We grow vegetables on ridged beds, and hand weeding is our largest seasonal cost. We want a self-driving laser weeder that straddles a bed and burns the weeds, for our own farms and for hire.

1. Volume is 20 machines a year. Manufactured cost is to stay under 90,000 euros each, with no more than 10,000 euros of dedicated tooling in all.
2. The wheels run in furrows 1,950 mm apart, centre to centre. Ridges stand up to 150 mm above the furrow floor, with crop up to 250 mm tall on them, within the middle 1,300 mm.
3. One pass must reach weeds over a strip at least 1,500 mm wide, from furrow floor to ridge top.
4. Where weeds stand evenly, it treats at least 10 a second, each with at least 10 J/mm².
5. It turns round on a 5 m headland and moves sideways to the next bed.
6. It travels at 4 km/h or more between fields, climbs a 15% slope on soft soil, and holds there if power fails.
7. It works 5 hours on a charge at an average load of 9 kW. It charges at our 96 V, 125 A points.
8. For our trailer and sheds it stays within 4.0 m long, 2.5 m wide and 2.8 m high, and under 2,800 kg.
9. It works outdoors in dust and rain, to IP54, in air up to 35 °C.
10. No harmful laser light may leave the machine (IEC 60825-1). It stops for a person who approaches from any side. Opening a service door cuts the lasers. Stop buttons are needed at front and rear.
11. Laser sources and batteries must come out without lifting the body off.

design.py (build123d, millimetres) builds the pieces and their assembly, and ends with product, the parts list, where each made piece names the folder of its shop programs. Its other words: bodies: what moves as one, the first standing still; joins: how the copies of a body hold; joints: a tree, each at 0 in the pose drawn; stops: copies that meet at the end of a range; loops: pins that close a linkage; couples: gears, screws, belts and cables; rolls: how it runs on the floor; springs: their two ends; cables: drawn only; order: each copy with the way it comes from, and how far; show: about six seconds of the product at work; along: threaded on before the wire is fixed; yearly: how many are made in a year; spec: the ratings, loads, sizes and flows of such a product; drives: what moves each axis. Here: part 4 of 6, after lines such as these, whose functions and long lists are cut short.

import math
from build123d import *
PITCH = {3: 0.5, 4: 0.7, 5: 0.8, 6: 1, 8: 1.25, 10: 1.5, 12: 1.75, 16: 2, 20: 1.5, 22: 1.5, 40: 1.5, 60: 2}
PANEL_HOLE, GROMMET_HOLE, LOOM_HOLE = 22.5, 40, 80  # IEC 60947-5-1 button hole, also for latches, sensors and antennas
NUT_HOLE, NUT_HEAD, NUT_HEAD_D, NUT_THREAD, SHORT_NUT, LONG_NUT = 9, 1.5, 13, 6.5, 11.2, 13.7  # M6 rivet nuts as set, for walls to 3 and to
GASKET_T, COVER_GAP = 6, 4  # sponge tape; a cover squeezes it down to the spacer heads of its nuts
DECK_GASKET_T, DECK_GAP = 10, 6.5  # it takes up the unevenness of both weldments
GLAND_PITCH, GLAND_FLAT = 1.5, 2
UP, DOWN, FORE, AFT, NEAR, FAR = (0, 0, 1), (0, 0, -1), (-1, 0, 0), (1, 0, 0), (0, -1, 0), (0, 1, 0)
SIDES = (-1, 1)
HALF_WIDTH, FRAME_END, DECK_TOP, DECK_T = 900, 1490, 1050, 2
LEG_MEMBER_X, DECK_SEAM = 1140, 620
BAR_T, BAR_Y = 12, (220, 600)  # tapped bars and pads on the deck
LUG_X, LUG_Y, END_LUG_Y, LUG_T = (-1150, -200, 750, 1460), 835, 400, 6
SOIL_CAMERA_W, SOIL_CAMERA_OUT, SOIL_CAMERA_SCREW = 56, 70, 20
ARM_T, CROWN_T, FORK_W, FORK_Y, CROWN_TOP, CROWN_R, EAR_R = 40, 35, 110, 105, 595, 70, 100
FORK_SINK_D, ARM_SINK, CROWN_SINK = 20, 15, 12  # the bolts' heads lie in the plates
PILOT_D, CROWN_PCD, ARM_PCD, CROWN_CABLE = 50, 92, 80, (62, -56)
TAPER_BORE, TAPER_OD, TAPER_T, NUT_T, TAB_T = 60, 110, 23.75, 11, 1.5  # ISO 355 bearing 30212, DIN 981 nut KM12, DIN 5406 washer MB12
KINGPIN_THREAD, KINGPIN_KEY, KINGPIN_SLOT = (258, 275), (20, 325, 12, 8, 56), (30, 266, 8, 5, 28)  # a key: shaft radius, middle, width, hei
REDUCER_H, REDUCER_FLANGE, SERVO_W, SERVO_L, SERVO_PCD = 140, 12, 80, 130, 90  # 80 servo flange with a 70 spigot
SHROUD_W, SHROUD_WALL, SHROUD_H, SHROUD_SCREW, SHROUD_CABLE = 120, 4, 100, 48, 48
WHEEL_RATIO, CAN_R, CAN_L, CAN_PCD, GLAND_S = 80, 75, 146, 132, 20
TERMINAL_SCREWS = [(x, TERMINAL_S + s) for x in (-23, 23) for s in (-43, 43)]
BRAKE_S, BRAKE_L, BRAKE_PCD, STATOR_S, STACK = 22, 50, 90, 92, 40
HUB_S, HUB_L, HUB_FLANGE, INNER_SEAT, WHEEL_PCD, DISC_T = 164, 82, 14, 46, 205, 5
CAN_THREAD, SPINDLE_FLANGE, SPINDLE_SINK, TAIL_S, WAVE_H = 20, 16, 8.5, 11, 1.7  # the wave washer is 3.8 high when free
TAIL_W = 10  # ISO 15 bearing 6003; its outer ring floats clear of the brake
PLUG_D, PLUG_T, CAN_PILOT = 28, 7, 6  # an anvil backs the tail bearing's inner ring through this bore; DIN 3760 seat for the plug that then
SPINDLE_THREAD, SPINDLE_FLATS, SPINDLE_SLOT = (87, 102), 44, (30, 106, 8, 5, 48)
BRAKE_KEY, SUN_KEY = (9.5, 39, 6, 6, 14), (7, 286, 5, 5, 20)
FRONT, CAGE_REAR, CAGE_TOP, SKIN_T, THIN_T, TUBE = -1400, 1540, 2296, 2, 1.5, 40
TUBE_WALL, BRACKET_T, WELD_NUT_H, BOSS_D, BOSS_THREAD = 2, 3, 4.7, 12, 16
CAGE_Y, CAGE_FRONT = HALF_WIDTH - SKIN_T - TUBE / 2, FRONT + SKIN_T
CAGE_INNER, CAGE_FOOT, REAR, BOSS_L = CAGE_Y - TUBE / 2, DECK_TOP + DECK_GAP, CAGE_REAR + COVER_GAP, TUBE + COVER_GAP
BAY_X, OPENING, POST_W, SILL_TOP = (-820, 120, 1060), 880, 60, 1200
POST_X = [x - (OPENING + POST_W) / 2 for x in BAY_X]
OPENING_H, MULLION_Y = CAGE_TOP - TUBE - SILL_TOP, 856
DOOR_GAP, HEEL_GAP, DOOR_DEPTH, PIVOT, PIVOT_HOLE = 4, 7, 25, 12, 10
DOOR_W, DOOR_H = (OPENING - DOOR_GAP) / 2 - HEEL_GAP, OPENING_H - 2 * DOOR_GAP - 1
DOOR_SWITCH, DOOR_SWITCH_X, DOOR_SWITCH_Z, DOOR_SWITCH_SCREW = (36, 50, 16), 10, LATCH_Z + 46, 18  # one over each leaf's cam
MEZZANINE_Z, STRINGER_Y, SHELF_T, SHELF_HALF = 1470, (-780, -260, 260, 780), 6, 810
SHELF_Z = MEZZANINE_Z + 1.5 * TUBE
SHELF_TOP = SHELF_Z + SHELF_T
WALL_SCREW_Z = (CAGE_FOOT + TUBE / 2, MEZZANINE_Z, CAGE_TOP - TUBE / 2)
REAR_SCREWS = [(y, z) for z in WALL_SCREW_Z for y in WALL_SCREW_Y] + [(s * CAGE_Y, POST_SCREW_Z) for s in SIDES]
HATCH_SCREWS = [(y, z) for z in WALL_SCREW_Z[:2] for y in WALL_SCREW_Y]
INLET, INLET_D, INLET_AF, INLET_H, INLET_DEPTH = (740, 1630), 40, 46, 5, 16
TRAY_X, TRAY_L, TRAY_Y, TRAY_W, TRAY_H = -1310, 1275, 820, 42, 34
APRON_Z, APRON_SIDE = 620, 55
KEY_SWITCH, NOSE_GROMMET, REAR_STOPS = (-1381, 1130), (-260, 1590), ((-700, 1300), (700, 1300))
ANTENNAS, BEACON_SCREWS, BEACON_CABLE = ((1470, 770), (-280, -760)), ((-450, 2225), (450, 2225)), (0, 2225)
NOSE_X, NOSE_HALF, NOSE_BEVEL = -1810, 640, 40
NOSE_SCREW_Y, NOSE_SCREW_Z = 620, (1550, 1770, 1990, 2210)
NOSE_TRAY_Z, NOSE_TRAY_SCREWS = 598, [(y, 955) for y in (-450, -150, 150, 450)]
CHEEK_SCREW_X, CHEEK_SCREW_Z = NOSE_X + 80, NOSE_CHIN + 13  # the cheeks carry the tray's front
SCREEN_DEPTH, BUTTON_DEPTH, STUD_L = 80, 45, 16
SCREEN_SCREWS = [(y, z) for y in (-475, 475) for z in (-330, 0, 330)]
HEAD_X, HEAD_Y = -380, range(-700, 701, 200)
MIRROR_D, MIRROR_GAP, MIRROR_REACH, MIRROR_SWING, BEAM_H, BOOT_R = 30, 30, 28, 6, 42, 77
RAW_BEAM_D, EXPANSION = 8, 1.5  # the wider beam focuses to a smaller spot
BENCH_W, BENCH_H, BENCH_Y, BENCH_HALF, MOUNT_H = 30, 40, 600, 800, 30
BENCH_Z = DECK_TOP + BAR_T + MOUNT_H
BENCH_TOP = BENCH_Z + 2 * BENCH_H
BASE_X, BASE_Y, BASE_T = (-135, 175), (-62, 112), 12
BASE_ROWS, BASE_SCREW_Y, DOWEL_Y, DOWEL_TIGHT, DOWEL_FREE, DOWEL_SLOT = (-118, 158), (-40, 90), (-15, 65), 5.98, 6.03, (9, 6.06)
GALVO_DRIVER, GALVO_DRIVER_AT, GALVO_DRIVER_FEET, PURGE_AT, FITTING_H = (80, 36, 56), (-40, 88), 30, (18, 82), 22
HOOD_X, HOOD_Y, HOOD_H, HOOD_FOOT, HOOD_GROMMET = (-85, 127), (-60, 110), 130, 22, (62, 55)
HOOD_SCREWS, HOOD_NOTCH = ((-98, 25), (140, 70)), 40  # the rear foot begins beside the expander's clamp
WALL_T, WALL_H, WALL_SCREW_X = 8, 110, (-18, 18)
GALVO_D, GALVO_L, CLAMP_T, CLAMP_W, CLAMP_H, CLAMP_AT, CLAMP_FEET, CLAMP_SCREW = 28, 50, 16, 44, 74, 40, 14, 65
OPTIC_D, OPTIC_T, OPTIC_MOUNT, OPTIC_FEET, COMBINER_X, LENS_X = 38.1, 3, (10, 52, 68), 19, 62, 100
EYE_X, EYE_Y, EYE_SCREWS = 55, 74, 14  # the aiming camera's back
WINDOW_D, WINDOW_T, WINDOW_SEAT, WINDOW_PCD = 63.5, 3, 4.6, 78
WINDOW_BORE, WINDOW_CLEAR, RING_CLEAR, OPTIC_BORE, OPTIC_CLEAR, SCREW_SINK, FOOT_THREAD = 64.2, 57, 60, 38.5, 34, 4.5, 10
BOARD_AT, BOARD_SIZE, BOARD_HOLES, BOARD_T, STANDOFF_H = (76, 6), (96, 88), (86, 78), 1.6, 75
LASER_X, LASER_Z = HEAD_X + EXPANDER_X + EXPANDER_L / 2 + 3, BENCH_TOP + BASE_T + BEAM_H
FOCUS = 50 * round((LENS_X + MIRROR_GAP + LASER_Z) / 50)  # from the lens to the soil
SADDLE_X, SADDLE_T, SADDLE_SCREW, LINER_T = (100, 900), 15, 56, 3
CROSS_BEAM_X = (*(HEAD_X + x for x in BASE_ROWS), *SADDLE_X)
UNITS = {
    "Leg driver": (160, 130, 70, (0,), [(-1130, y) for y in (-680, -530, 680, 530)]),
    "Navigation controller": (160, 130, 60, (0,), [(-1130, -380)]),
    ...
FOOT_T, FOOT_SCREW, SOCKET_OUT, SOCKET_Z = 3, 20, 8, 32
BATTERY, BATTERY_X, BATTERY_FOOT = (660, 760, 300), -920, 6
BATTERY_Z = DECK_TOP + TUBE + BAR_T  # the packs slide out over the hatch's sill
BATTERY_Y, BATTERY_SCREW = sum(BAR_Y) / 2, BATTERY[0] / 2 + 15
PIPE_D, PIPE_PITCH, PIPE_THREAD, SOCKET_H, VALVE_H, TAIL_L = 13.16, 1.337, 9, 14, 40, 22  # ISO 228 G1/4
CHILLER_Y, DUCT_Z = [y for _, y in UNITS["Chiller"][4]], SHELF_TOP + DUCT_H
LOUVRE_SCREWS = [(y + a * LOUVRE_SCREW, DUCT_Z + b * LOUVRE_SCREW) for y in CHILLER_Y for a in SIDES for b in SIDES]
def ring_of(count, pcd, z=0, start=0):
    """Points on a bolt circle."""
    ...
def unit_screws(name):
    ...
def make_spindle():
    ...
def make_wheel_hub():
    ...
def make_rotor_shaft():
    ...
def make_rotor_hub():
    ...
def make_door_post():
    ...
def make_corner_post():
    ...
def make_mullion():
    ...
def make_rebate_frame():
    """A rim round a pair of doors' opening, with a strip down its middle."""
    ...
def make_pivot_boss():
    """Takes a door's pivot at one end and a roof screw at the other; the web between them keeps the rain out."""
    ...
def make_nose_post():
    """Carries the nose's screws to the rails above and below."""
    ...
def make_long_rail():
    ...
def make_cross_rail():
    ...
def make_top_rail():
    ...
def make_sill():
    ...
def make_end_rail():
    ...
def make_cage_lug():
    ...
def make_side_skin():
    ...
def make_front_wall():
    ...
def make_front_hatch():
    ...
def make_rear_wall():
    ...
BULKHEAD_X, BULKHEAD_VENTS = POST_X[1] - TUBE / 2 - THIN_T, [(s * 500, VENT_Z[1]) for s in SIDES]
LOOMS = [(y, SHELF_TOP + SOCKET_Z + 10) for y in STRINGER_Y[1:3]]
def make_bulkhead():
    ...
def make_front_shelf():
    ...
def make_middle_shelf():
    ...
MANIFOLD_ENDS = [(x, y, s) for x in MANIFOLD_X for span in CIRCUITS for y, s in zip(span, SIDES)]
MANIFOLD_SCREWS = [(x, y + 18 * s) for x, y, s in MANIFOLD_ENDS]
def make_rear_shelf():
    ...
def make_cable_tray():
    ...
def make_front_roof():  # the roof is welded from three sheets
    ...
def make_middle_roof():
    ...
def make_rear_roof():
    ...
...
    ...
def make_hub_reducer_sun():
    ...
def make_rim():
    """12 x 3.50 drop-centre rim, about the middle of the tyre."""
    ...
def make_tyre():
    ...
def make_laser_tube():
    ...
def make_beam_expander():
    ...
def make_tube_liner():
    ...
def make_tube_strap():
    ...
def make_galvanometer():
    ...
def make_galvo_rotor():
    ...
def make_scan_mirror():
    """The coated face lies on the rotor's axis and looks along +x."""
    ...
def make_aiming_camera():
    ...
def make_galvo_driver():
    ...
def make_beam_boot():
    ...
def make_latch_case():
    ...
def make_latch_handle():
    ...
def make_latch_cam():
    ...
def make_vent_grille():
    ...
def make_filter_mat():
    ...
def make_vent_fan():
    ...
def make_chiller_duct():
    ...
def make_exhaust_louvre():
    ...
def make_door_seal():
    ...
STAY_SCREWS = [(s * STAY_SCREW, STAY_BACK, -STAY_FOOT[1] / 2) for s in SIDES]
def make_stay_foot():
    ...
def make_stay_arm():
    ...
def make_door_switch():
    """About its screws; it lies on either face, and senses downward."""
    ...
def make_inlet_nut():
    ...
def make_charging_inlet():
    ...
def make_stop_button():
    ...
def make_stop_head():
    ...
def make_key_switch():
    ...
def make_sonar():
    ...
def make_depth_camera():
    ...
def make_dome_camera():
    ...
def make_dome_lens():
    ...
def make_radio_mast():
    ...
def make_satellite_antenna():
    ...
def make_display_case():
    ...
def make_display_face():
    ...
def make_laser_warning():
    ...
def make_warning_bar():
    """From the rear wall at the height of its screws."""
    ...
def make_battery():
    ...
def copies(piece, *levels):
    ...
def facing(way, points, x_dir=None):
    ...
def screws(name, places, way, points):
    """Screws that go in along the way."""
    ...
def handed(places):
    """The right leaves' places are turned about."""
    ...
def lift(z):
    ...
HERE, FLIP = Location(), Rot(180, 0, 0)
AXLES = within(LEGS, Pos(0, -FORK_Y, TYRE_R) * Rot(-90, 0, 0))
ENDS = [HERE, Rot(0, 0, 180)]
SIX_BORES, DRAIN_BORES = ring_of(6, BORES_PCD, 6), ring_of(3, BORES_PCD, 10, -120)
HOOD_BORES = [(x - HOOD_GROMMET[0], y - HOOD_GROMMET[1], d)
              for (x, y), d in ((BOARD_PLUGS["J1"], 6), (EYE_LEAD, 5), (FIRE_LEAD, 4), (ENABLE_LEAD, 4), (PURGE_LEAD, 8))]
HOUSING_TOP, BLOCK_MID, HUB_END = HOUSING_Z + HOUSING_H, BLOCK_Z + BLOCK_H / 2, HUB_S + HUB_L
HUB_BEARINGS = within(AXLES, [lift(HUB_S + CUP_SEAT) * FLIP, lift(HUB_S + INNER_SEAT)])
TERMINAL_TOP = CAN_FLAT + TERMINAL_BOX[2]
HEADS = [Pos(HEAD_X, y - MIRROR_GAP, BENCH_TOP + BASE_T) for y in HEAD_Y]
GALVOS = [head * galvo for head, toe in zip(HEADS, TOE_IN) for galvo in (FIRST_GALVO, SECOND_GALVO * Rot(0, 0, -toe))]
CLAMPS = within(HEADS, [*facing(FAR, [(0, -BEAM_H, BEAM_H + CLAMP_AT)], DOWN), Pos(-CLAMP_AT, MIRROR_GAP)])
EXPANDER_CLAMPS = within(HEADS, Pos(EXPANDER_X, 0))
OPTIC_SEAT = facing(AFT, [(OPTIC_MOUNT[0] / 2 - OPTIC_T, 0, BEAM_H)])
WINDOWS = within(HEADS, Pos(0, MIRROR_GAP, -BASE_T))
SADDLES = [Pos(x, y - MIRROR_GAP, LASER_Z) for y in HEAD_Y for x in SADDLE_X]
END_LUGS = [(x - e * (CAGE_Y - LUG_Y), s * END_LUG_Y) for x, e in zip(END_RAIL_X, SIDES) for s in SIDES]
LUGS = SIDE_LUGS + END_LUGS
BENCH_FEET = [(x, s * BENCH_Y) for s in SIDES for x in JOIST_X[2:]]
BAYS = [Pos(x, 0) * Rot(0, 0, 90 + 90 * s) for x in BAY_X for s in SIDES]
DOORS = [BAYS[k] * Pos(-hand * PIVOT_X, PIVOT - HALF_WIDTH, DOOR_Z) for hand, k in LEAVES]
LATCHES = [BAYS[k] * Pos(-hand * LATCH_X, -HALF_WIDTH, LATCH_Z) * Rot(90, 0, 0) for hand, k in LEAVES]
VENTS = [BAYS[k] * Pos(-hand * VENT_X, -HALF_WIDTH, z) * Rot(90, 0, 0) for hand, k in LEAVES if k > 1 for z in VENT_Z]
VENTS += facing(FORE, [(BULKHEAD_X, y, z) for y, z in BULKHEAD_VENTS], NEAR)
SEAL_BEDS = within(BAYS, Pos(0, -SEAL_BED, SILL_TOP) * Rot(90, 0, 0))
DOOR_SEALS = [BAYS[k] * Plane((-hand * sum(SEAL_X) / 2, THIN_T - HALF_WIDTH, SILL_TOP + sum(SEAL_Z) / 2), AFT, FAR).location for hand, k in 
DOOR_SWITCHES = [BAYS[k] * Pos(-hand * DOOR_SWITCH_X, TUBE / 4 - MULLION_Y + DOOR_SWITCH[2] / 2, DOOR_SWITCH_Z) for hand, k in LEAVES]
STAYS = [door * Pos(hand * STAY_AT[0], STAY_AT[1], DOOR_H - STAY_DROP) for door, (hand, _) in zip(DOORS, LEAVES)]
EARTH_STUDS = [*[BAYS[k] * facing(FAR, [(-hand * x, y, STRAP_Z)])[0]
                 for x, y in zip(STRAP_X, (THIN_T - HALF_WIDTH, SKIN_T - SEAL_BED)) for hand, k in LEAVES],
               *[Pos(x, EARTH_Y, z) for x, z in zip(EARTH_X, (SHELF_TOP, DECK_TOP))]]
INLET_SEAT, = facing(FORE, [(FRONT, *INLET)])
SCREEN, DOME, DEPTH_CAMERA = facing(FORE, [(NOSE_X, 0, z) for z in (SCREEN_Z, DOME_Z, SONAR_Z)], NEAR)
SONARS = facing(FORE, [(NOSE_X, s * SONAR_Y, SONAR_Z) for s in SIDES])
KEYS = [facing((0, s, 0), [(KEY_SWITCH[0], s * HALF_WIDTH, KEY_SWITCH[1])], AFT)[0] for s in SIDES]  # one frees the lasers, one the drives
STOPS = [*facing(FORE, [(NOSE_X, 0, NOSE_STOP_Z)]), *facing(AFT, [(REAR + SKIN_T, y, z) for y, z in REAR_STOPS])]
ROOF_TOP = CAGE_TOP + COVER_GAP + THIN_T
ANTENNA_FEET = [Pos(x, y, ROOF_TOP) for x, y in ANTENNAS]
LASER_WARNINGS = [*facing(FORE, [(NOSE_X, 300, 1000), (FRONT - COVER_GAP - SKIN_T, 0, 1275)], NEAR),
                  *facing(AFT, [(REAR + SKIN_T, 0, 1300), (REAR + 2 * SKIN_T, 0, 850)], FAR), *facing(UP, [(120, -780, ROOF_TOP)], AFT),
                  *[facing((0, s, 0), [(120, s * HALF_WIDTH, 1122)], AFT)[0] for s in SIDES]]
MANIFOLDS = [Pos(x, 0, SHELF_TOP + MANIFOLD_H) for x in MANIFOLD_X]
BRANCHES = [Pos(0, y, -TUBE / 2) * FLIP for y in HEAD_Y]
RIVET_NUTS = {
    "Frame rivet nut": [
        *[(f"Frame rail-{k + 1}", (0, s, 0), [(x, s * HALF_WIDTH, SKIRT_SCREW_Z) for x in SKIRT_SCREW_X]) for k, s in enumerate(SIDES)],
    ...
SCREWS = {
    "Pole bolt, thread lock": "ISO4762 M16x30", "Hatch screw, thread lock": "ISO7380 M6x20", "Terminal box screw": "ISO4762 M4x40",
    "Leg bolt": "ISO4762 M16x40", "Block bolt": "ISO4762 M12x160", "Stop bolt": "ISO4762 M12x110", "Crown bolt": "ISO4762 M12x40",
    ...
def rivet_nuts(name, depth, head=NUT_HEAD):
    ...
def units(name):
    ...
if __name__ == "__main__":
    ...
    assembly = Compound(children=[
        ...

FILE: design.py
        *copies(make_motor_plug(), AXLES, lift(-CAN_PILOT)),  # Motor plug
        *screws("Arm bolt", AXLES, UP, ring_of(6, ARM_PCD, ARM_SINK - ARM_T)),  # Arm bolt
        *copies(make_terminal_box(), AXLES),  # Terminal box
        *screws("Terminal box screw", AXLES, FAR, [(x, -TERMINAL_TOP, s) for x, s in TERMINAL_SCREWS]),  # Terminal box screw
        *copies(make_cable_gland(20, 12), AXLES, facing(NEAR, [(0, -TERMINAL_TOP, GLAND_S)], AFT)),  # Cable gland
        *copies(make_wave_washer(), AXLES, lift(TAIL_S - WAVE_H)),  # Wave washer
        *copies(make_ring(23.3, 35, TAIL_W), AXLES, lift(TAIL_S)),  # Tail bearing outer ring
        *copies(make_ring(17, 22.8, TAIL_W), AXLES, lift(TAIL_S)),  # Tail bearing inner ring
        *copies(make_wheel_brake(), AXLES, lift(BRAKE_S)),  # Wheel brake
        *copies(make_brake_disc(), AXLES, lift(BRAKE_S)),  # Brake disc
        *copies(make_wheel_encoder(), AXLES, lift(BRAKE_S + BRAKE_L)),  # Wheel encoder
        *copies(make_ring(20.1, 51, 6), AXLES, lift(BRAKE_S + BRAKE_L + 1)),  # Wheel encoder ring
        *screws("Brake screw", AXLES, DOWN, ring_of(3, BRAKE_PCD, BRAKE_S + BRAKE_L + 6, 90)),  # Brake screw
        *copies(make_wheel_stator(), AXLES, lift(STATOR_S)),  # Wheel stator
        *copies(make_ring(72, 85.8, STACK + 4), AXLES, lift(STATOR_S - 2)),  # Wheel rotor
        *copies(make_rotor_hub(), AXLES, lift(STATOR_S - 2)),  # Rotor hub
        *copies(make_rotor_shaft(), AXLES),  # Rotor shaft
        *copies(make_key(BRAKE_KEY), AXLES),  # Brake key
        *copies(make_key(SUN_KEY), AXLES),  # Sun key
        *copies(make_ring(27.6, 42, 12), AXLES, lift(CAN_L - 5)),  # Rotor bearing outer ring
        *copies(make_ring(20, 27, 12), AXLES, lift(CAN_L - 5)),  # Rotor bearing inner ring
        *copies(make_spindle(), AXLES, lift(CAN_L)),  # Spindle
        *screws("Spindle screw", AXLES, DOWN, ring_of(6, CAN_PCD, CAN_L + SPINDLE_FLANGE - SPINDLE_SINK)),  # Spindle screw
        *copies(make_wheel_hub(), AXLES, lift(HUB_S)),  # Wheel hub
        *copies(make_taper_cup(), HUB_BEARINGS),  # Hub bearing outer ring
        *copies(make_taper_cone(), HUB_BEARINGS),  # Hub bearing inner ring

        *copies(make_ring(70, TAPER_OD, 10), AXLES, lift(HUB_S)),  # Hub seal
        *copies(make_tab_washer(), AXLES, lift(HUB_S + INNER_SEAT + TAPER_T)),  # Hub tab washer
        *copies(make_lock_nut(), AXLES, lift(HUB_S + INNER_SEAT + TAPER_T + TAB_T)),  # Hub nut
        *copies(make_hub_reducer_drum(), AXLES, lift(HUB_END)),  # Hub reducer drum
        *copies(make_hub_reducer_carrier(), AXLES, lift(HUB_END)),  # Hub reducer carrier
        *copies(make_hub_reducer_sun(), AXLES, lift(HUB_END)),  # Hub reducer sun
        *screws("Hub reducer screw", AXLES, DOWN, ring_of(6, CAN_PCD, HUB_END + REDUCER_FLANGE)),  # Hub reducer screw
        *copies(make_rim(), AXLES, lift(FORK_Y)),  # Rim
        *copies(make_tyre(), AXLES, lift(FORK_Y)),  # Tyre
        *screws("Wheel bolt", AXLES, DOWN, ring_of(5, WHEEL_PCD, HUB_S + HUB_FLANGE + DISC_T)),  # Wheel bolt

        *copies(make_battery(), [Pos(BATTERY_X, s * BATTERY_Y, BATTERY_Z) for s in SIDES]),  # Battery
        *screws("Battery bolt, thread lock", HERE, DOWN, [(BATTERY_X + e * BATTERY_SCREW, s * y, BATTERY_Z + BATTERY_FOOT)
                                             for e in SIDES for s in SIDES for y in BAR_Y]),  # Battery bolt, thread lock
        *copies(make_bench_mount(), [Pos(x, y, DECK_TOP + BAR_T) for x, y in BENCH_FEET]),  # Bench mount
        *copies(make_bench_runner(), [Pos(0, s * BENCH_Y, BENCH_Z) for s in SIDES]),  # Bench runner
        *screws("Bench screw", HERE, DOWN, [(x, y, BENCH_Z + BENCH_H) for x, y in BENCH_FEET]),  # Bench screw
        *copies(make_scanner_beam(), [Pos(x, 0, BENCH_Z + BENCH_H) for x in CROSS_BEAM_X[:2]]),  # Scanner beam
        *copies(make_saddle_beam(), [Pos(x, 0, BENCH_Z + BENCH_H) for x in SADDLE_X]),  # Saddle beam
        *screws("Beam screw", HERE, DOWN, [(x, s * BENCH_Y, BENCH_TOP) for x in CROSS_BEAM_X for s in SIDES]),  # Beam screw
        *copies(make_tube_saddle(), SADDLES),  # Tube saddle
        *copies(make_tube_liner(), SADDLES, Rot(0, 90, 0)),  # Tube liner
        *copies(make_tube_strap(), SADDLES),  # Tube strap
        *screws("Saddle screw", SADDLES, DOWN, [(0, s * SADDLE_SCREW, 2) for s in SIDES]),  # Saddle screw
        *copies(make_laser_tube(), facing(AFT, [(LASER_X, y - MIRROR_GAP, LASER_Z) for y in HEAD_Y], FAR)),  # Laser tube
        *copies(make_beam_boot(), [Pos(HEAD_X, y, DECK_TOP) for y in HEAD_Y]),  # Beam boot
        *copies(make_scanner_base(), HEADS),  # Scanner base
        *copies(make_ring(0, 6, 20), HEADS, [Pos(BASE_ROWS[0], y, -2 * BASE_T) for y in DOWEL_Y]),  # Scanner dowel
        *screws("Base screw", HEADS, DOWN, [(x, y, 0) for x in BASE_ROWS for y in BASE_SCREW_Y]),  # Base screw
        *copies(make_scanner_wall(), HEADS, Pos(0, -BEAM_H - WALL_T / 2)),  # Scanner wall
        *copies(make_galvo_clamp(), CLAMPS + EXPANDER_CLAMPS),  # Galvo clamp
        *screws("Clamp screw", CLAMPS + EXPANDER_CLAMPS, NEAR, [(0, CLAMP_W / 2, CLAMP_SCREW)]),  # Clamp screw
        *copies(make_beam_expander(), EXPANDER_CLAMPS, facing(FORE, [(0, 0, BEAM_H)])),  # Beam expander
        *screws("Wall screw", HEADS, FAR, [(s * CLAMP_FEET, -BEAM_H - WALL_T, BEAM_H + CLAMP_AT) for s in SIDES]),  # Wall screw
        *screws("Mount screw", HEADS, UP, [(x, y, SCREW_SINK - BASE_T) for x, y in BASE_UNDER_SCREWS]),  # Mount screw
        *copies(make_galvo_driver(), HEADS, Pos(*GALVO_DRIVER_AT)),  # Galvo driver
        *copies(make_galvanometer(), GALVOS),  # Galvanometer
        *copies(make_galvo_rotor(), GALVOS),  # Galvo rotor
        *copies(make_scan_mirror(), GALVOS),  # Scan mirror
        *copies(make_optic_mount(), HEADS, OPTIC_PLACES),  # Optic mount
        *copies(make_ring(0, OPTIC_D, OPTIC_T), HEADS, OPTIC_PLACES[0], OPTIC_SEAT),  # Beam combiner
        *copies(make_ring(0, OPTIC_D, OPTIC_T + 1), HEADS, OPTIC_PLACES[1], OPTIC_SEAT),  # Focusing lens
        *copies(make_camera_bracket(), HEADS, Pos(EYE_X, EYE_Y)),  # Camera bracket
        *copies(make_aiming_camera(), HEADS, facing(NEAR, [(EYE_X, EYE_Y, BEAM_H)], AFT)),  # Aiming camera
        *screws("Camera screw, thread lock", HEADS, NEAR, [(EYE_X + s * EYE_SCREWS, EYE_Y + BRACKET_T, BEAM_H) for s in SIDES]),  # Camera screw, thread lock
        *screws("Camera foot screw, thread lock", HEADS, DOWN, [(x, y, BRACKET_T) for x, y in EYE_FEET]),  # Camera foot screw, thread lock
        *copies(make_o_ring(), WINDOWS, lift((WINDOW_T + WINDOW_SEAT) / 2)),  # Window seal
        *copies(make_ring(0, WINDOW_D, WINDOW_T), WINDOWS),  # Exit window
        *copies(make_window_ring(), WINDOWS, lift(-BRACKET_T)),  # Window ring
        *screws("Window screw, thread lock", HEADS, UP, [(x, y, -BASE_T - BRACKET_T) for x, y in WINDOW_SCREWS]),  # Window screw, thread lock
        *copies(make_purge_fitting(), HEADS, Pos(*PURGE_AT)),  # Purge fitting
        *copies(make_purge_nozzle(), HEADS, facing(UP, [(*PURGE_AT, -BASE_T)], Vector(0, MIRROR_GAP) - Vector(PURGE_AT))),  # Purge nozzle
        *copies(make_standoff(), HEADS, [Pos(*p) for p in STANDOFFS]),  # Standoff
        *copies(make_scanner_board(), HEADS, Pos(*BOARD_AT, STANDOFF_H)),  # Scanner board
        *screws("Board screw", HEADS, DOWN, [(x, y, STANDOFF_H + BOARD_T) for x, y in STANDOFFS]),  # Board screw
        *copies(make_scanner_hood(), HEADS),  # Scanner hood
        *copies(make_grommet(GROMMET_HOLE, THIN_T, HOOD_BORES), HEADS, Pos(*HOOD_GROMMET, HOOD_H)),  # Hood grommet
        *screws("Hood screw, thread lock", HEADS, DOWN, [(x, y, THIN_T) for x, y in HOOD_SCREWS]),  # Hood screw, thread lock

        *copies(make_long_rail(), facing(AFT, [*[(CAGE_FRONT, s * CAGE_Y, WALL_SCREW_Z[0]) for s in SIDES],
                                               *[(CAGE_FRONT, y, MEZZANINE_Z + TUBE) for y in STRINGER_Y]])),  # Long rail
        *copies(make_door_post(), [Pos(x, s * CAGE_Y, CAGE_FOOT + TUBE) for x in POST_X for s in SIDES]),  # Door post
        *copies(make_corner_post(), [Pos(END_RAIL_X[1], s * CAGE_Y, CAGE_FOOT + TUBE) for s in SIDES]),  # Corner post
        *copies(make_top_rail(), [Pos(0, s * CAGE_Y, WALL_SCREW_Z[2]) * Rot(90 + 90 * s, 0, 0) for s in SIDES]),  # Top rail
        *copies(make_sill(), BAYS, Pos(0, -CAGE_Y, SILL_TOP - TUBE / 2)),  # Sill
        *copies(make_mullion(), BAYS, Pos(0, -MULLION_Y, SILL_TOP)),  # Mullion
        *copies(make_rebate_frame(), SEAL_BEDS),  # Rebate frame
        *copies(make_pivot_boss(), DOORS, [lift(-DOOR_GAP - BOSS_L), lift(OPENING_H - DOOR_GAP)]),  # Pivot boss
        *copies(make_pivot_boss(), BAYS, Pos(0, PIVOT - HALF_WIDTH, CAGE_TOP - TUBE)),  # Roof boss
        *copies(make_cross_rail(), facing(FAR, [*[(x, -CAGE_INNER, MEZZANINE_Z) for x in POST_X],
                                                *[(x, -CAGE_INNER, WALL_SCREW_Z[2]) for x in POST_X[1:]]])),  # Cross rail
        *copies(make_end_rail(), [Pos(x, 0, z) * turn for x, turn in zip(END_RAIL_X[::-1], ENDS) for z in WALL_SCREW_Z]),  # End rail
        *copies(make_nose_post(), [Pos(CAGE_FRONT, s * NOSE_SCREW_Y) for s in SIDES]),  # Nose post
        *rivet_nuts("Cage rivet nut", SHORT_NUT, COVER_GAP),  # Cage rivet nut
        *copies(make_cage_lug(), [Pos(*p, DECK_TOP + BAR_T) * Rot(0, 0, 90 * (p in END_LUGS)) for p in LUGS]),  # Cage lug
        *screws("Lug bolt", HERE, DOWN, [(x, y, DECK_TOP + BAR_T + LUG_T) for x, y in LUGS]),  # Lug bolt
        *copies(make_cable_tray(), [Pos(TRAY_X + k * TRAY_L, s * TRAY_Y, MEZZANINE_Z - TUBE / 2) for s in SIDES for k in (0, 1)]),  # Cable tray
        lift(SHELF_Z) * make_front_shelf(),  # Front shelf-1
        lift(SHELF_Z) * make_middle_shelf(),  # Middle shelf-1
        lift(SHELF_Z) * make_rear_shelf(),  # Rear shelf-1
        *copies(make_side_skin(), facing(NEAR, [(0, s * (HALF_WIDTH - SKIN_T / 2), DECK_TOP) for s in SIDES], AFT)),  # Side skin
        Plane.YZ.offset(FRONT).location * make_front_wall(),  # Front wall-1
        *rivet_nuts("Hatch rivet nut", LONG_NUT, COVER_GAP),  # Hatch rivet nut
        Plane.YZ.offset(FRONT - COVER_GAP).location * make_hatch_gasket(),  # Hatch gasket-1
        Plane.YZ.offset(FRONT - COVER_GAP - SKIN_T).location * make_front_hatch(),  # Front hatch-1
        *screws("Hatch screw, thread lock", HERE, AFT, [(FRONT - COVER_GAP - SKIN_T, y, z) for y, z in HATCH_SCREWS]),  # Hatch screw, thread lock
        INLET_SEAT * make_charging_inlet(),  # Charging inlet-1
        INLET_SEAT * lift(-SKIN_T) * FLIP * make_inlet_nut(),  # Inlet nut-1
        Plane.YZ.offset(BULKHEAD_X).location * make_bulkhead(),  # Bulkhead-1
        *copies(make_grommet(LOOM_HOLE, THIN_T, [(0, 0, 72)]), facing(FORE, [(BULKHEAD_X, y, z) for y, z in LOOMS])),  # Loom grommet
        Plane.YZ.offset(REAR - GASKET_T).location * make_rear_gasket(),  # Rear gasket-1
        Plane.YZ.offset(REAR).location * make_rear_wall(),  # Rear wall-1
        *copies(make_weld_nut(), facing(FORE, [(REAR, y, z) for y, z in (*BEACON_SCREWS, *LOUVRE_SCREWS)])),  # Rear weld nut
        *copies(make_chiller_duct(), facing(FORE, [(REAR, y, DUCT_Z) for y in CHILLER_Y])),  # Chiller duct
        *copies(make_exhaust_louvre(), facing(AFT, [(REAR + SKIN_T, y, DUCT_Z) for y in CHILLER_Y], FAR)),  # Exhaust louvre
        *screws("Louvre screw, thread lock", HERE, FORE, [(REAR + SKIN_T + FOOT_T, y, z) for y, z in LOUVRE_SCREWS]),  # Louvre screw, thread lock
        Pos(REAR + SKIN_T, 0, APRON_Z) * make_apron(),  # Apron-1
        *screws("Rear screw, thread lock", HERE, FORE, [(REAR + SKIN_T * (2 if z < SILL_TOP else 1), y, z)
                                                        for y, z in REAR_SCREWS]),  # Rear screw, thread lock
        lift(CAGE_TOP + COVER_GAP - GASKET_T) * make_roof_gasket(),  # Roof gasket-1
        lift(CAGE_TOP + COVER_GAP) * make_front_roof(),  # Front roof-1
        lift(CAGE_TOP + COVER_GAP) * make_middle_roof(),  # Middle roof-1
        lift(CAGE_TOP + COVER_GAP) * make_rear_roof(),  # Rear roof-1
        *screws("Roof screw, thread lock", HERE, DOWN, [(x, y, ROOF_TOP) for x, y in ROOF_SCREWS]),  # Roof screw, thread lock
        *copies(make_satellite_antenna(), ANTENNA_FEET),  # Satellite antenna
        *copies(make_panel_nut(), ANTENNA_FEET, lift(-THIN_T)),  # Antenna nut
        Pos(REAR + SKIN_T, 0, BEACON_CABLE[1]) * make_warning_bar(),  # Warning bar-1
        *screws("Warning bar screw, nylon patch", HERE, FORE, [(REAR + SKIN_T + FOOT_T, y, z) for y, z in BEACON_SCREWS]),  # Warning bar screw, nylon patch

        *copies(make_left_door(), DOORS[:2]),  # Left door
        *copies(make_left_vent_door(), DOORS[2:6]),  # Left vent door
        *copies(make_right_door(), DOORS[6:8]),  # Right door
        *copies(make_right_vent_door(), DOORS[8:]),  # Right vent door
        *copies(make_pivot_bush(), DOORS, [lift(-DOOR_GAP), lift(DOOR_H + DOOR_GAP) * FLIP]),  # Pivot bush
        *copies(make_pivot_screw(), DOORS, [lift(-DOOR_GAP), lift(OPENING_H - DOOR_GAP) * FLIP]),  # Pivot screw
        *copies(make_latch_case(), LATCHES),  # Latch case
        *copies(make_latch_handle(), LATCHES),  # Latch handle
        *copies(make_latch_cam(), handed(LATCHES)),  # Latch cam
        *copies(make_panel_nut(), LATCHES, lift(-THIN_T)),  # Latch nut
        *copies(make_vent_grille(), VENTS),  # Vent grille
        *copies(make_filter_mat(), VENTS),  # Filter mat
        *copies(make_vent_fan(), VENTS),  # Vent fan
        *copies(make_door_seal(), DOOR_SEALS),  # Door seal
        *copies(make_stay_foot(), STAYS),  # Stay foot
        *copies(make_stay_arm(), handed(STAYS)),  # Stay arm
        *screws("Stay screw, thread lock", STAYS, NEAR, [(x, y + SKIN_T, z) for x, y, z in STAY_SCREWS]),  # Stay screw, thread lock
        *copies(make_door_switch(), handed(DOOR_SWITCHES), facing(FAR, [(0, 0, 0)], FORE)),  # Door switch
        *copies(make_tapping_screw(), DOOR_SWITCHES, facing(FAR, [(0, DOOR_SWITCH[2] / 2, s * DOOR_SWITCH_SCREW) for s in SIDES])),  # Mullion screw
        *copies(make_earth_stud(), EARTH_STUDS),  # Earth stud
        *copies(make_earth_nut(), EARTH_STUDS, lift(4)),  # Earth nut

        make_nose_skin(),  # Nose skin-1
        make_near_nose_cheek(),  # Near nose cheek-1
        make_far_nose_cheek(),  # Far nose cheek-1
        *copies(make_weld_nut(), facing(FORE, [(FRONT - SKIN_T, s * NOSE_SCREW_Y, z) for s in SIDES for z in NOSE_SCREW_Z])),  # Nose weld nut
        *screws("Nose screw, thread lock", HERE, FORE, [(CAGE_FRONT + BRACKET_T, s * NOSE_SCREW_Y, z)
                                                        for s in SIDES for z in NOSE_SCREW_Z]),  # Nose screw, thread lock
        *copies(make_grommet(GROMMET_HOLE, SKIN_T, [(0, 0, 10), *SIX_BORES]), facing(AFT, [(CAGE_FRONT, *NOSE_GROMMET)], FAR)),  # Nose grommet
        Pos(-FRAME_END - NUT_HEAD, 0, NOSE_TRAY_Z) * make_nose_tray(),  # Nose tray-1
        *screws("Tray screw, thread lock", HERE, AFT, [(-FRAME_END - NUT_HEAD - SKIN_T, y, z) for y, z in NOSE_TRAY_SCREWS]),  # Tray screw, thread lock
        *rivet_nuts("Tray rivet nut", SHORT_NUT),  # Tray rivet nut
        *screws("Cheek screw, thread lock", [Pos(CHEEK_SCREW_X, 0, CHEEK_SCREW_Z) * end for end in ENDS], FAR,
                [(0, -NOSE_HALF, 0)]),  # Cheek screw, thread lock
        SCREEN * make_display_case(),  # Display case-1
        SCREEN * make_display_face(),  # Display face-1
        *copies(make_weld_nut(), SCREEN, facing(DOWN, [(y, z, -SKIN_T) for y, z in SCREEN_SCREWS])),  # Front weld nut
        *screws("Display screw, thread lock", SCREEN, DOWN, [(y, z, 6) for y, z in SCREEN_SCREWS]),  # Display screw, thread lock
        DOME * make_dome_camera(),  # Dome camera-1
        DOME * make_dome_lens(),  # Dome lens-1
        DEPTH_CAMERA * make_depth_camera(),  # Depth camera-1
        *copies(make_sonar(), SONARS),  # Ultrasonic sensor
        MAST_FOOT * make_radio_mast(),  # Radio mast-1
        *copies(make_panel_nut(), [DOME, DEPTH_CAMERA, *SONARS, MAST_FOOT], lift(-SKIN_T)),  # Sensor nut
        *copies(make_stop_button(), STOPS),  # Emergency stop button
        *copies(make_stop_head(), STOPS),  # Emergency stop head
        *copies(make_key_switch(), KEYS),  # Key switch
        *copies(make_panel_nut(), STOPS + KEYS, lift(-SKIN_T)),  # Switch nut
        *copies(make_laser_warning(), LASER_WARNINGS),  # Laser warning

        *units("Leg driver"),  # Leg driver
        *units("Navigation controller"),  # Navigation controller
        *units("Main fuse"),  # Main fuse
        *units("Contactor"),  # Contactor
        *units("Power distributor"),  # Power distributor
        *units("Branch fuse"),  # Branch fuse
        *units("Converter"),  # Converter
        *units("Vision computer"),  # Vision computer
        *units("Safety controller"),  # Safety controller
        *units("Network switch"),  # Network switch
        *units("Fuse block"),  # Fuse block
        *units("Inverter"),  # Inverter
        *units("Breaker box"),  # Breaker box
        *units("Purge blower"),  # Purge blower
        *units("Laser supply"),  # Laser supply
        *units("Chiller"),  # Chiller
        *copies(make_manifold(), MANIFOLDS, ENDS[::-1]),  # Manifold
        *copies(make_middle_manifold(), MANIFOLDS),  # Middle manifold
        *copies(make_manifold_foot(), [Pos(x, y, SHELF_TOP) * Rot(0, 0, 90 - 90 * s) for x, y, s in MANIFOLD_ENDS]),  # Manifold foot
        *copies(make_hose_nipple(), MANIFOLDS, [Pos(0, y, TUBE / 2) for y in CHILLER_Y]),  # Hose nipple
        *copies(make_weld_socket(), MANIFOLDS, BRANCHES),  # Weld socket
        *copies(make_shut_off_valve(), MANIFOLDS[0], BRANCHES, lift(SOCKET_H)),  # Shut-off valve
        *copies(make_flow_switch(), MANIFOLDS[1], BRANCHES, lift(SOCKET_H)),  # Flow switch
        *screws("Unit screw, thread lock", HERE, DOWN, [(x, y, SHELF_TOP + FOOT_T)
                                                        for x, y in sum(map(unit_screws, UNITS), MANIFOLD_SCREWS)]),  # Unit screw, thread lock
    ])


# ---- Pieces

WHITE, ORANGE, BLACK, GREY = "white paint", "#e2401a paint", "black paint", "#9aa2aa paint"
S235, S355, ALLOY, C45, ALUMINIUM, BENDING_ALUMINIUM = ("mild steel S235", "structural steel S355", "alloy steel 42CrMo4", "steel C45",
                                                        "aluminium 6061-T6", "aluminium 5052-H32")


def made(material, finish, *names):
    return {name: {"folder": name.lower().replace(" ", "_"), "material": material, "finish": finish} for name in names}


def bought(what, material, *parts):
    """The parts of one unit: name, finish, grams and threads."""
    return {name: {"bought": what, "material": material, "finish": finish, "grams": grams, **({"threads": threads} if threads else {})}
            for name, finish, grams, *threads in parts}


def thread(d, points, way, length, male=False, pitch=None):
    return [{"male": male, "d": d, "pitch": pitch or PITCH[d], "from": p, "to": Vector(p) + Vector(way) * length} for p in points]


ORIGIN = [(0, 0, 0)]
STUD, PIPE_END = thread(22, ORIGIN, DOWN, STUD_L, True), thread(PIPE_D, ORIGIN, DOWN, PIPE_THREAD, True, PIPE_PITCH)
PIECES = {
    **made(S355, ORANGE, "Frame rail", "End member", "Leg member", "Deck joist", "Tow eye", "Lashing eye"),
    **made(S235, ORANGE, "Rail cap", "Leg pad", "Front deck", "Middle deck", "Rear deck", "Battery bar", "Deck pad", "Near leg guard", "Far leg guard",
           "Guard lid", "Battery rail", "Baffle bar", "Radar tab", "Curtain plate"),
    **made(S235, BLACK, "Skirt strip", "Curtain strip", "Soil camera bracket", "Yoke top", "Yoke foot", "Yoke wall", "Yoke rib", "Buffer post",
           "Cable guide", "Nose tray", "Beam baffle", "Spring washer"),
    **made(S235, WHITE, "Shroud floor", "Motor shroud", "Long rail", "Door post", "Corner post", "Top rail", "Sill", "Mullion", "Cross rail", "End rail",
           "Cage lug", "Cable tray", "Front shelf", "Middle shelf", "Rear shelf", "Side skin", "Front wall", "Bulkhead", "Rear wall", "Apron",
           "Front roof", "Middle roof", "Rear roof", "Nose skin", "Near nose cheek", "Far nose cheek", "Nose post", "Front hatch", "Rebate frame",
           "Pivot boss"),
    **made("steel DC01", WHITE, "Left door", "Left vent door", "Right door", "Right vent door"),
    **made(S355, GREY, "Fork crown", "Fork arm", "Fork gusset"),
    **made("rubber EPDM", "black rubber", "Skirt", "Front curtain", "Rear curtain", "Front inner curtain", "Rear inner curtain"),
    **made("hardened shaft steel", "chrome", "Guide pole"),
    **made("spring steel", BLACK, "Coil spring"),
    **made(C45, BLACK, "Steering housing", "Stop sleeve"),
    **made(C45, WHITE, "Wheel hub"),
    **made(C45, "steel", "Rotor hub"),
    **made(ALLOY, "nickel", "Kingpin", "Spindle"),
    **made(ALLOY, "steel", "Rotor shaft"),
    **made(ALUMINIUM, "black anodised aluminium", "Slide block", "Motor can", "Scanner base", "Scanner wall", "Galvo clamp", "Optic mount", "Tube saddle",
           "Bench runner", "Scanner beam", "Saddle beam"),
    **made(BENDING_ALUMINIUM, "black anodised aluminium", "Camera bracket", "Window ring", "Scanner hood"),
    **made("stainless steel 304", "stainless steel", "Manifold", "Middle manifold", "Manifold foot"),
    **made("ASA", "black plastic", "Motor cap"),
    **made("acetal (POM)", "white plastic", "Pivot bush"),
    **made("acetal (POM)", "black plastic", "Spring seat"),
    **made("FR4", "green", "Scanner board"),
    **made(C45, "nickel", "Guide tube"),
    "Tray tab": {"folder": "radar_tab", "material": S235, "finish": BLACK},
    "Inner curtain strip": {"folder": "curtain_strip", "material": S235, "finish": BLACK},
    "Roof boss": {"folder": "pivot_boss", "material": S235, "finish": WHITE},
    **{name: {"bought": size, "finish": "stainless steel" if "ISO7380" in size else "zinc flake steel"} for name, size in SCREWS.items()},
    **{f"{name} bearing {ring} ring": {"bought": f"BEARING {size}"} for name, size in (("Tail", 6003), ("Rotor", 6004)) for ring in ("inner", "outer")},
    "Mullion screw": {"bought": "TAPPING 4.2x25"},
    "Earth nut": {"bought": "ISO7040 M6"},
    "Scanner dowel": {"bought": "ISO2338 6x20"},
    "Block dowel": {"bought": "ISO2338 12x30"},
    "Block washer": {"bought": "ISO7089 M12"},  # 300 HV
    "Encoder set screw": {"bought": "ISO4026 M5x12"},
    "Wave washer": {"bought": "wave spring washer for bearing 6003, 34.6 x 29 x 0.4, 60 N", "material": "spring steel", "finish": "bright steel",
                    "grams": 0.9, "flexible": True},
    "Window seal": {"bought": "ORING 59x2"},
    **bought("taper roller bearing 30212, 60 x 110 x 23.75", "bearing steel 100Cr6",
             *[(f"{name} bearing {ring} ring", "ground steel", grams) for name in ("Kingpin", "Hub") for ring, grams in (("inner", 590), ("outer", 290))]),
    **bought("cassette rotary shaft seal 70 x 110 x 10", "rubber NBR", ("Kingpin seal", "black rubber", 120), ("Hub seal", "black rubber", 120)),
    **bought("bore sealing cap VK 28 x 7, rubber on a steel cup", "rubber NBR", ("Motor plug", "black rubber", 7)),
    **bought("slotted bearing nut KM12, M60 x 2", "steel", *[(name, "steel", 170, *thread(60, ORIGIN, UP, NUT_T)) for name in ("Kingpin nut", "Hub nut")]),
    **bought("tab washer MB12, as set", "steel", ("Kingpin tab washer", "steel", 25), ("Hub tab washer", "steel", 25)),
    **bought("heavy washer DIN6340 17 x 45 x 6", "steel", ("Pole washer", "zinc flake steel", 64)),
    **bought("double-lip wiper ring 40 x 47 x 4", "rubber NBR", ("Pole wiper", "black rubber", 3)),
    **bought("grease nipple M6, DIN 71412 A, straight", "steel", ("Grease nipple", "zinc steel", 3.1, *thread(6, ORIGIN, DOWN, 5.5, True))),
    **bought("parallel key DIN6885 A 12 x 8 x 56", C45, ("Kingpin key", "steel", 40)),
    **bought("parallel key DIN6885 A 6 x 6 x 14", C45, ("Brake key", "steel", 4)),
    **bought("parallel key DIN6885 A 5 x 5 x 20", C45, ("Sun key", "steel", 4)),
    **bought("wrapped composite bush 40 x 44 x 40 with grease pockets", "mild steel strip with sintered bronze and polymer lining", ("Guide bush", "tin-plated steel", 79)),
    **bought("rubber bump stop 40 x 20 with steel stud M8 x 12", "rubber", ("Buffer", "black rubber", 50, *thread(8, ORIGIN, DOWN, 12, True))),
    **bought("anti-vibration mount 40 x 30, stud and tapped hole M8", "rubber",
             ("Bench mount", "black rubber", 85, *thread(8, ORIGIN, DOWN, 10, True), *thread(8, [(0, 0, MOUNT_H)], DOWN, 12))),
    **bought("absolute ring encoder 112, bore 40, 17 bit", "aluminium", ("Steering encoder", "green", 140), ("Steering encoder ring", "steel", 40)),
    **bought("three-stage planetary reducer 110, 200:1, 300 N m, 900 N m in an emergency, hollow output 40 with two keyways", "steel",
             ("Steering reducer case", BLACK, 4300, *thread(6, ring_of(4, SERVO_PCD, REDUCER_H, 45), DOWN, 15),
              *thread(4, ring_of(2, 2 * SHROUD_SCREW, REDUCER_H), DOWN, 10)),
             ("Steering reducer output", "steel", 2900), ("Steering reducer input", "steel", 130)),
    **bought("servo motor 80 flange, 96 V, 750 W, 2.4 N m, 3000 rpm, with encoder and 24 V brake 3.2 N m", "steel",
             ("Steering motor", BLACK, 2300), ("Steering rotor", "steel", 1000)),
    **bought("spring-applied brake 8 N m, 24 V, bore 19, 103 x 50, flange", "steel", ("Wheel brake", "zinc steel", 1700), ("Brake disc", "blackened steel", 130)),
    **bought("magnetic encoder ring and reader, bore 20, 20480 steps", "aluminium", ("Wheel encoder", "green", 80), ("Wheel encoder ring", "steel", 60)),
    **bought("frameless servo motor 115 x 40, bore 72, 96 V, 2.7 kW, 6.4 N m, 4000 rpm", "steel", ("Wheel stator", "copper", 1400), ("Wheel rotor", "nickel", 560)),
    **bought("planetary hub reducer 140, 80:1, 500 N m, turning drum, with freewheel disconnect", "steel",
             ("Hub reducer drum", BLACK, 6900), ("Hub reducer carrier", "steel", 2600), ("Hub reducer sun", "steel", 190)),
    **bought("wheel rim 12 x 3.50, five holes on 205", "steel", ("Rim", WHITE, 6000)),
    **bought("tubeless lug tyre 145/80-12, 8 ply, 900 kg at 10 km/h", "rubber", ("Tyre", "black rubber", 8000)),
    **bought("motor terminal box 58 x 98 x 34 with gasket and keyed plug-in terminals, IP66", "aluminium",
             ("Terminal box", BLACK, 260, *thread(20, [(0, -TERMINAL_TOP, GLAND_S)], FAR, 10))),
    **bought("cable gland M20 x 1.5", "PA6", ("Cable gland", "black plastic", 12, *thread(20, ORIGIN, DOWN, 9, True))),
    **bought("cable gland M12 x 1.5", "PA6", ("Housing gland", "black plastic", 4, *thread(12, ORIGIN, DOWN, 9, True, GLAND_PITCH))),
    **bought("split rubber grommet 40 for three cables, 2 mm panel", "rubber EPDM", ("Deck grommet", "black rubber", 10)),
    **bought("split rubber grommet 40 for seven thin cables, 2 mm panel", "rubber EPDM", ("Middle grommet", "black rubber", 10)),
    **bought("split rubber grommet 40 for three hoses, 2 mm panel", "rubber EPDM", ("Drain grommet", "black rubber", 10)),
    **bought("push-in duckbill drain 22.5, 2 mm panel", "rubber EPDM", ("Drain valve", "black rubber", 6)),
    **bought("rubber angle profile 40 x 40 x 4, 1970 long", "rubber EPDM", ("Skirt hem", "black rubber", 700)),
    **bought("split rubber grommet 40 for seven cables, 2 mm panel", "rubber EPDM", ("Nose grommet", "black rubber", 10)),
    **bought("split rubber grommet 40 for five cables, 1.5 mm panel", "rubber EPDM", ("Hood grommet", "black rubber", 10)),
    **bought("rubber grommet 80 x 72, 1.5 mm panel", "rubber EPDM", ("Loom grommet", "black rubber", 11)),
    **bought("split push-in rubber grommet 18 x 12, 3 mm panel", "rubber EPDM", ("Guide grommet", "black rubber", 2)),
    **bought("push-in rubber grommet 18 x 12, 35 mm plate", "rubber EPDM", ("Crown grommet", "black rubber", 7)),
    **bought("flanged weld nut DIN977 M5", "mild steel",
             *[(f"{name} weld nut", WHITE, 2, *thread(5, ORIGIN, UP, WELD_NUT_H)) for name in ("Front", "Nose", "Rear")]),
    **bought("weld stud M6 x 12, ISO 13918 PT, steel 4.8, copper plated", S235, ("Earth stud", "copper", 2.3, *thread(6, [(0, 0, 2)], UP, 10, True))),
    **{f"{name} rivet nut": {"bought": f"blind rivet nut M6, {head}, for walls {walls}, as set", "material": "steel", "finish": "zinc steel",
                             "grams": grams, "threads": thread(6, [(0, 0, -depth)], UP, NUT_THREAD)}
       for name, head, walls, depth, grams in (("Joist", "flat head", "to 3", SHORT_NUT, 4.3), ("Frame", "flat head", "of 3 to 5.5", LONG_NUT, 4.7),
                                               ("Cage", "spacer head 4", "to 3", SHORT_NUT, 6), ("Hatch", "spacer head 4", "of 3 to 5.5", LONG_NUT, 6.4),
                                               ("Tray", "flat head", "to 3", SHORT_NUT, 4.3))},

    **bought("charging inlet 96 V 125 A with pilot contact and cap, IP67, touch-proof", "PA6",
             ("Charging inlet", "black plastic", 160, *thread(INLET_D, ORIGIN, DOWN, INLET_DEPTH, True))),
    **bought("hex lock nut M40x1.5, 46 across flats, 5 high", "brass", ("Inlet nut", "nickel", 26.5, *thread(INLET_D, ORIGIN, UP, INLET_H))),
    **bought("strobed LED lamp bar 24 V 40 W, IP67", "aluminium", ("Lamp bar", "aluminium", 800)),
    **bought("detection camera 5 MP, PoE, IP67, with C-mount lens", "aluminium",
             ("Soil camera", BLACK, 420, *thread(4, [(0, s * SOIL_CAMERA_SCREW, 0) for s in SIDES], DOWN, 9))),
    **bought("aiming camera 1.6 MP, PoE, with lens", "aluminium", ("Aiming camera", "blue paint", 70, *thread(4, ring_of(2, 2 * EYE_SCREWS), UP, 9))),
    **bought("LiFePO4 battery 96 V 300 Ah with BMS protection, thermistors and fuse, slide strips and pull eyes", "steel", ("Battery", "dark grey paint", 240000)),
    **bought("sealed CO2 laser tube 100 W, 80 x 1450, water-cooled", "glass", ("Laser tube", "clear", 3400)),
    **bought("lipped rubber liner for an 80 tube, 15 x 3", "rubber EPDM", ("Tube liner", "black rubber", 14)),
    **bought("two-hole pipe clip 86", "stainless steel 304", ("Tube strap", "stainless steel", 42)),
    **bought("rubber bellows 140 x 135", "rubber EPDM", ("Beam boot", "black rubber", 180)),
    **bought("rubber bellows 344 x 320", "rubber EPDM", ("Chiller duct", "black rubber", 800)),
    **bought("weather louvre 400 with back-draught flaps and insect mesh", "aluminium", ("Exhaust louvre", WHITE, 1300)),
    **bought("two-axis galvanometer servo driver 24 V, 2 x 5 A peak, switching, differential inputs", "aluminium",
             ("Galvo driver", "aluminium", 240, *thread(4, ring_of(2, 2 * GALVO_DRIVER_FEET), UP, FOOT_THREAD))),
    **bought("push-in fitting M8 for hose 8", "brass", ("Purge fitting", "nickel", 16, *thread(8, ORIGIN, DOWN, 5.5, True))),
    **bought("flat-jet air nozzle M8, side outlet, swivelling", "brass", ("Purge nozzle", "nickel", 15, *thread(8, ORIGIN, UP, 5.5, True))),
    **bought("galvanometer motor 28 x 50, 24 V, 0.02 N m, with position encoder", "steel",
             ("Galvanometer", "steel", 170), ("Galvo rotor", "steel", 32)),
    **bought("gold-coated silicon mirror 30 x 3", "glass", ("Scan mirror", "gold", 5)),
    **bought(f"zinc selenide beam expander 28 x 50, magnification {EXPANSION}, adjustable", "aluminium", ("Beam expander", "black anodised aluminium", 60)),
    **bought("zinc selenide beam combiner 38.1 x 3", "glass", ("Beam combiner", "#e0a020 plastic", 18)),
    **bought(f"zinc selenide lens 38.1, f {FOCUS}", "glass", ("Focusing lens", "#e0a020 plastic", 22)),
    **bought("zinc selenide window 63.5 x 3, coated", "glass", ("Exit window", "clear", 50)),
    **bought("hexagon standoff M3 x 75, male and female", "stainless steel 304",
             ("Standoff", "stainless steel", 15, *thread(3, ORIGIN, DOWN, 6, True), *thread(3, [(0, 0, STANDOFF_H)], DOWN, 8))),
    **bought("shoulder screw 8 x 10, M6 x 11, thread lock", "stainless steel 304", ("Pivot screw", "stainless steel", 11, *thread(6, ORIGIN, DOWN, 11, True))),
    **bought("quarter-turn lever latch with key cylinder and detents, grip 54", "zinc",
             ("Latch case", BLACK, 110, *STUD), ("Latch handle", BLACK, 120), ("Latch cam", "zinc steel", 30)),
    **bought("panel nut M22 x 1.5", "brass",
             *[(f"{name} nut", "nickel", 10, *thread(22, ORIGIN, DOWN, 5)) for name in ("Latch", "Antenna", "Sensor", "Switch", "Radar")]),
    **bought("snap-in filter vent 250 for a 223 cut-out, with guarded fan 24 V 25 W", "ASA",
             ("Vent grille", "#8fa3c8 plastic", 380), ("Filter mat", "#8fa3c8 plastic", 25), ("Vent fan", "black plastic", 700)),
    **bought("self-adhesive hollow door seal 16 x 35, vulcanised frame 396 x 1016", "rubber EPDM", ("Door seal", "black rubber", 480)),
    **bought("door stay 220 with torque hinge 5 N m", "stainless steel 304",
             ("Stay foot", "stainless steel", 70, *thread(5, STAY_SCREWS, NEAR, FOOT_THREAD)), ("Stay arm", "stainless steel", 135)),
    **{name: {"bought": f"self-adhesive soft EPDM sponge tape 42 x {t}, {metres} m", "material": "foam", "finish": "black rubber", "grams": 5 * t * metres}
       for name, t, metres in (("Roof gasket", GASKET_T, 13), ("Deck gasket", DECK_GASKET_T, 10), ("Rear gasket", GASKET_T, 8), ("Hatch gasket", GASKET_T, 4))},
    **bought("two-channel inductive door switch 24 V, range 4 mm", "PA6", ("Door switch", "yellow plastic", 45)),
    **bought("RTK satellite antenna 150, stud mount", "ASA", ("Satellite antenna", "white plastic", 450, *STUD)),
    **bought("radio antenna for the handset and radio stop, swivel foot", "ASA", ("Radio mast", "white plastic", 220, *STUD)),
    **bought("warning light bar with sounder 24 V 20 W", "PC", ("Warning bar", "light grey plastic", 2600)),
    **bought("self-adhesive laser warning label 148 x 105, weatherproof: laser key off before removal", "PC", ("Laser warning", "yellow plastic", 6)),
    **bought("outdoor LED display 980 x 750, 24 V 150 W", "aluminium", ("Display case", BLACK, 16000), ("Display face", "#c8203c plastic", 1500)),
    **bought("row-following dome camera, PoE, IP67", "aluminium", ("Dome camera", WHITE, 600, *STUD), ("Dome lens", "black plastic", 30)),
    **bought("stereo depth camera, PoE, IP67", "aluminium", ("Depth camera", "dark grey paint", 300, *STUD)),
    **bought("ultrasonic person sensor 24 V", "PA6", ("Ultrasonic sensor", "dark grey plastic", 60, *STUD)),
    **bought("person-sensing safety radar 24 V, 120 degrees, 5 m, bus, IP67", "PA6", ("Safety radar", "black plastic", 160, *STUD)),
    **bought("emergency stop button 22 mm, 40 mm head, 2 NC", "PA6",
             ("Emergency stop button", "yellow plastic", 42, *STUD), ("Emergency stop head", "red plastic", 14)),
    **bought("key switch 22 mm, 2 NO", "PA6", ("Key switch", "black plastic", 45, *STUD)),
    **bought("weld-on hose nipple 10", "stainless steel 304", ("Hose nipple", "stainless steel", 15)),
    **bought("weld-on socket G1/4", "stainless steel 304",
             ("Weld socket", "stainless steel", 15, *thread(PIPE_D, [(0, 0, SOCKET_H)], DOWN, SOCKET_H - 2, pitch=PIPE_PITCH))),
    **bought("mini ball valve G1/4 with hose tail 10", "brass", ("Shut-off valve", "nickel", 95, *PIPE_END)),
    **bought("non-return piston flow switch G1/4 with hose tail 10, 2 l/min, reed contact", "brass", ("Flow switch", "nickel", 105, *PIPE_END)),
    **bought("two-axis servo driver 96 V, 60 A and 30 A peak, CAN, safe torque off, brake outputs on a supply of their own", "aluminium", ("Leg driver", "aluminium", 1600)),
    **bought("navigation controller with RTK receiver, inertial sensor and radio, 24 V", "aluminium", ("Navigation controller", "blue paint", 1100)),
    **bought("main fuse 250 A with isolator and bus bars", "PA6", ("Main fuse", "black plastic", 1300)),
    **bought("contactor 250 A, 24 V coil with suppressor", "PA6", ("Contactor", "black plastic", 600)),
    **bought("fused distributor 96 V with precharge", "PA6", ("Power distributor", "grey plastic", 1200)),
    **bought("branch fuses 125 A and 40 A with bus bars, 96 V", "PA6", ("Branch fuse", "black plastic", 600)),
    **bought("DC converter 96 V to 24 V, 3000 W", "aluminium", ("Converter", "aluminium", 3600)),
    **bought("rugged graphics computer 24 V 350 W", "aluminium", ("Vision computer", "dark grey paint", 11000)),
    **bought("two-channel safety controller 24 V", "PA6", ("Safety controller", "yellow plastic", 1400)),
    **bought("PoE network switch, 24 ports, 24 V", "steel", ("Network switch", "blue paint", 2200)),
    **bought("fused terminal block 24 V with RS-485 hub and strobe outputs", "PA6", ("Fuse block", "grey plastic", 1300)),
    **bought("inverter 96 V to 230 V, 12 kW", "steel", ("Inverter", "grey paint", 28000)),
    **bought("breaker box 230 V with insulation monitor and laser contactor", "steel", ("Breaker box", "light grey paint", 4500)),
    **bought("purge blower 24 V 60 W with filter and eight outlets", "steel", ("Purge blower", "dark grey paint", 6000)),
    **bought("CO2 laser power supply 230 V, 28 kV, 30 mA", "aluminium", ("Laser supply", "blue paint", 2800)),
    **bought("water chiller 230 V, 3 kW cooling, rear discharge, with pump, tank, drip pan and flow switch", "steel", ("Chiller", "light grey paint", 58000)),
}
for piece, (start, end) in (("Kingpin", KINGPIN_THREAD), ("Spindle", SPINDLE_THREAD)):
    PIECES[piece]["threads"] = thread(60, [(0, 0, end)], DOWN, end - start, True)


# ---- Bodies, joints and order of assembly

def nth(k, *names):
    """The copies that belong to leg, head or door k; (name, count) where it has several."""
    pairs = [(name, 1) if isinstance(name, str) else name for name in names]
    return [f"{name}-{k * count + i + 1}" for name, count in pairs for i in range(count)]


def every(name, count=1):
    return nth(0, (name, count))


def spot(place, x=0, y=0, z=0):
    return [round(v, 2) for v in (place * Pos(x, y, z)).position]


def heading(place, way=UP):
    return [round(v, 5) for v in (place * Pos(*way)).position - place.position]


def put(names, way=None, travel=0, place=HERE):
    return {"put": names, "from": heading(place, way), "travel": travel} if way else {"put": names}


def thread_in(names, place, *moves):
    """Several moves, from its place outward."""
    return {"put": names, "path": [heading(place, move) for move in moves]}


def group(name, *steps):
    order.append({"group": name, "steps": list(steps)})
    return ["@" + name]


def join(how, firsts, seconds):
    joins.extend([a, b, how] for a in firsts for b in seconds)


def set_nuts(name):
    """One step a row."""
    steps, done = [], 0
    for host, way, points in RIVET_NUTS[name]:
        row = every(name, done + len(points))[done:]
        join("crimp", [host], row)  # each nut is upset behind the wall
        steps.append(put(row, way, 30))
        done += len(points)
    return steps


def hinge(name, on, moves, place, way=UP, **more):
    joints.append({"name": name, "type": "hinge", "on": on, "moves": moves, "at": spot(place), "axis": heading(place, way), **more})


# Fans, flaps, valves, stop buttons and key switches move inside their bought units and have no joints here
bodies, joins, joints, stops, loops, couples, springs, drives, order = {"frame": every("Frame rail", 2)}, [], [], [], [], [], [], [], []

# The frame is welded first.
members = every("End member", 2) + every("Leg member", 2) + every("Deck joist", 4) + every("Curtain plate", 2)
decks = nth(0, "Front deck", "Middle deck", "Rear deck")
studs, stud_nuts = (every(name, len(EARTH_STUDS)) for name in ("Earth stud", "Earth nut"))  # doors, rebates, shelf, deck
join("weld", every("Frame rail", 2), members + decks)
join("weld", ["Frame rail-1"], ["Rail cap-1", "Rail cap-4"])
join("weld", ["Frame rail-2"], ["Rail cap-2", "Rail cap-3"])
join("weld", decks[:1], every("Battery rail", 4))
for k in range(4):
    join("weld", nth(k, "Battery rail"), nth(k, "Battery bar"))
for k, name in enumerate(("Lashing eye", "Tow eye")):
    join("weld", nth(k, "End member"), every(name, 2))
    join("weld", nth(k, "Frame rail"), nth(k, ("Baffle bar", 2), ("Radar tab", 3)))
join("weld", every("Nose tray"), every("Tray tab", 2))
join("weld", decks[1:2], studs[-1:])
join("glue", decks, every("Deck gasket"))
join("press", decks[:1], every("Middle grommet"))  # grommets grip their holes; they are drawn as fitted
join("press", decks[2:], nth(0, "Drain grommet", ("Drain valve", 2)))
for k, (x, _) in enumerate(LUGS + BENCH_FEET):
    join("weld", [decks[(x > -DECK_SEAM) + (x >= DECK_SEAM)]], nth(k, "Deck pad"))
order += [put(["Frame rail-1"]), put(members, UP, 200), put(["Frame rail-2"], FAR, 100), put(every("Leg pad", 4), UP, 100),
          put(nth(0, ("Rail cap", 2)), FORE, 30), put(nth(1, ("Rail cap", 2)), AFT, 30), put(decks[::2], UP, 50), put(decks[1:2], UP, 50),
          put(every("Tow eye", 2), AFT, 80), put(every("Lashing eye", 2) + every("Radar tab", 6) + every("Baffle bar", 4), DOWN, 130),
          put(every("Battery rail", 4) + every("Deck pad", len(LUGS + BENCH_FEET)), UP, 50), put(every("Battery bar", 4), UP, 50),
          put(studs[-1:], UP, 30), put(stud_nuts[-1:], UP, 30),
          *set_nuts("Frame rivet nut"), *set_nuts("Joist rivet nut"),
          put(nth(0, ("Deck grommet", 4), "Middle grommet", "Drain grommet", ("Drain valve", 2), "Deck gasket"), UP, 80)]
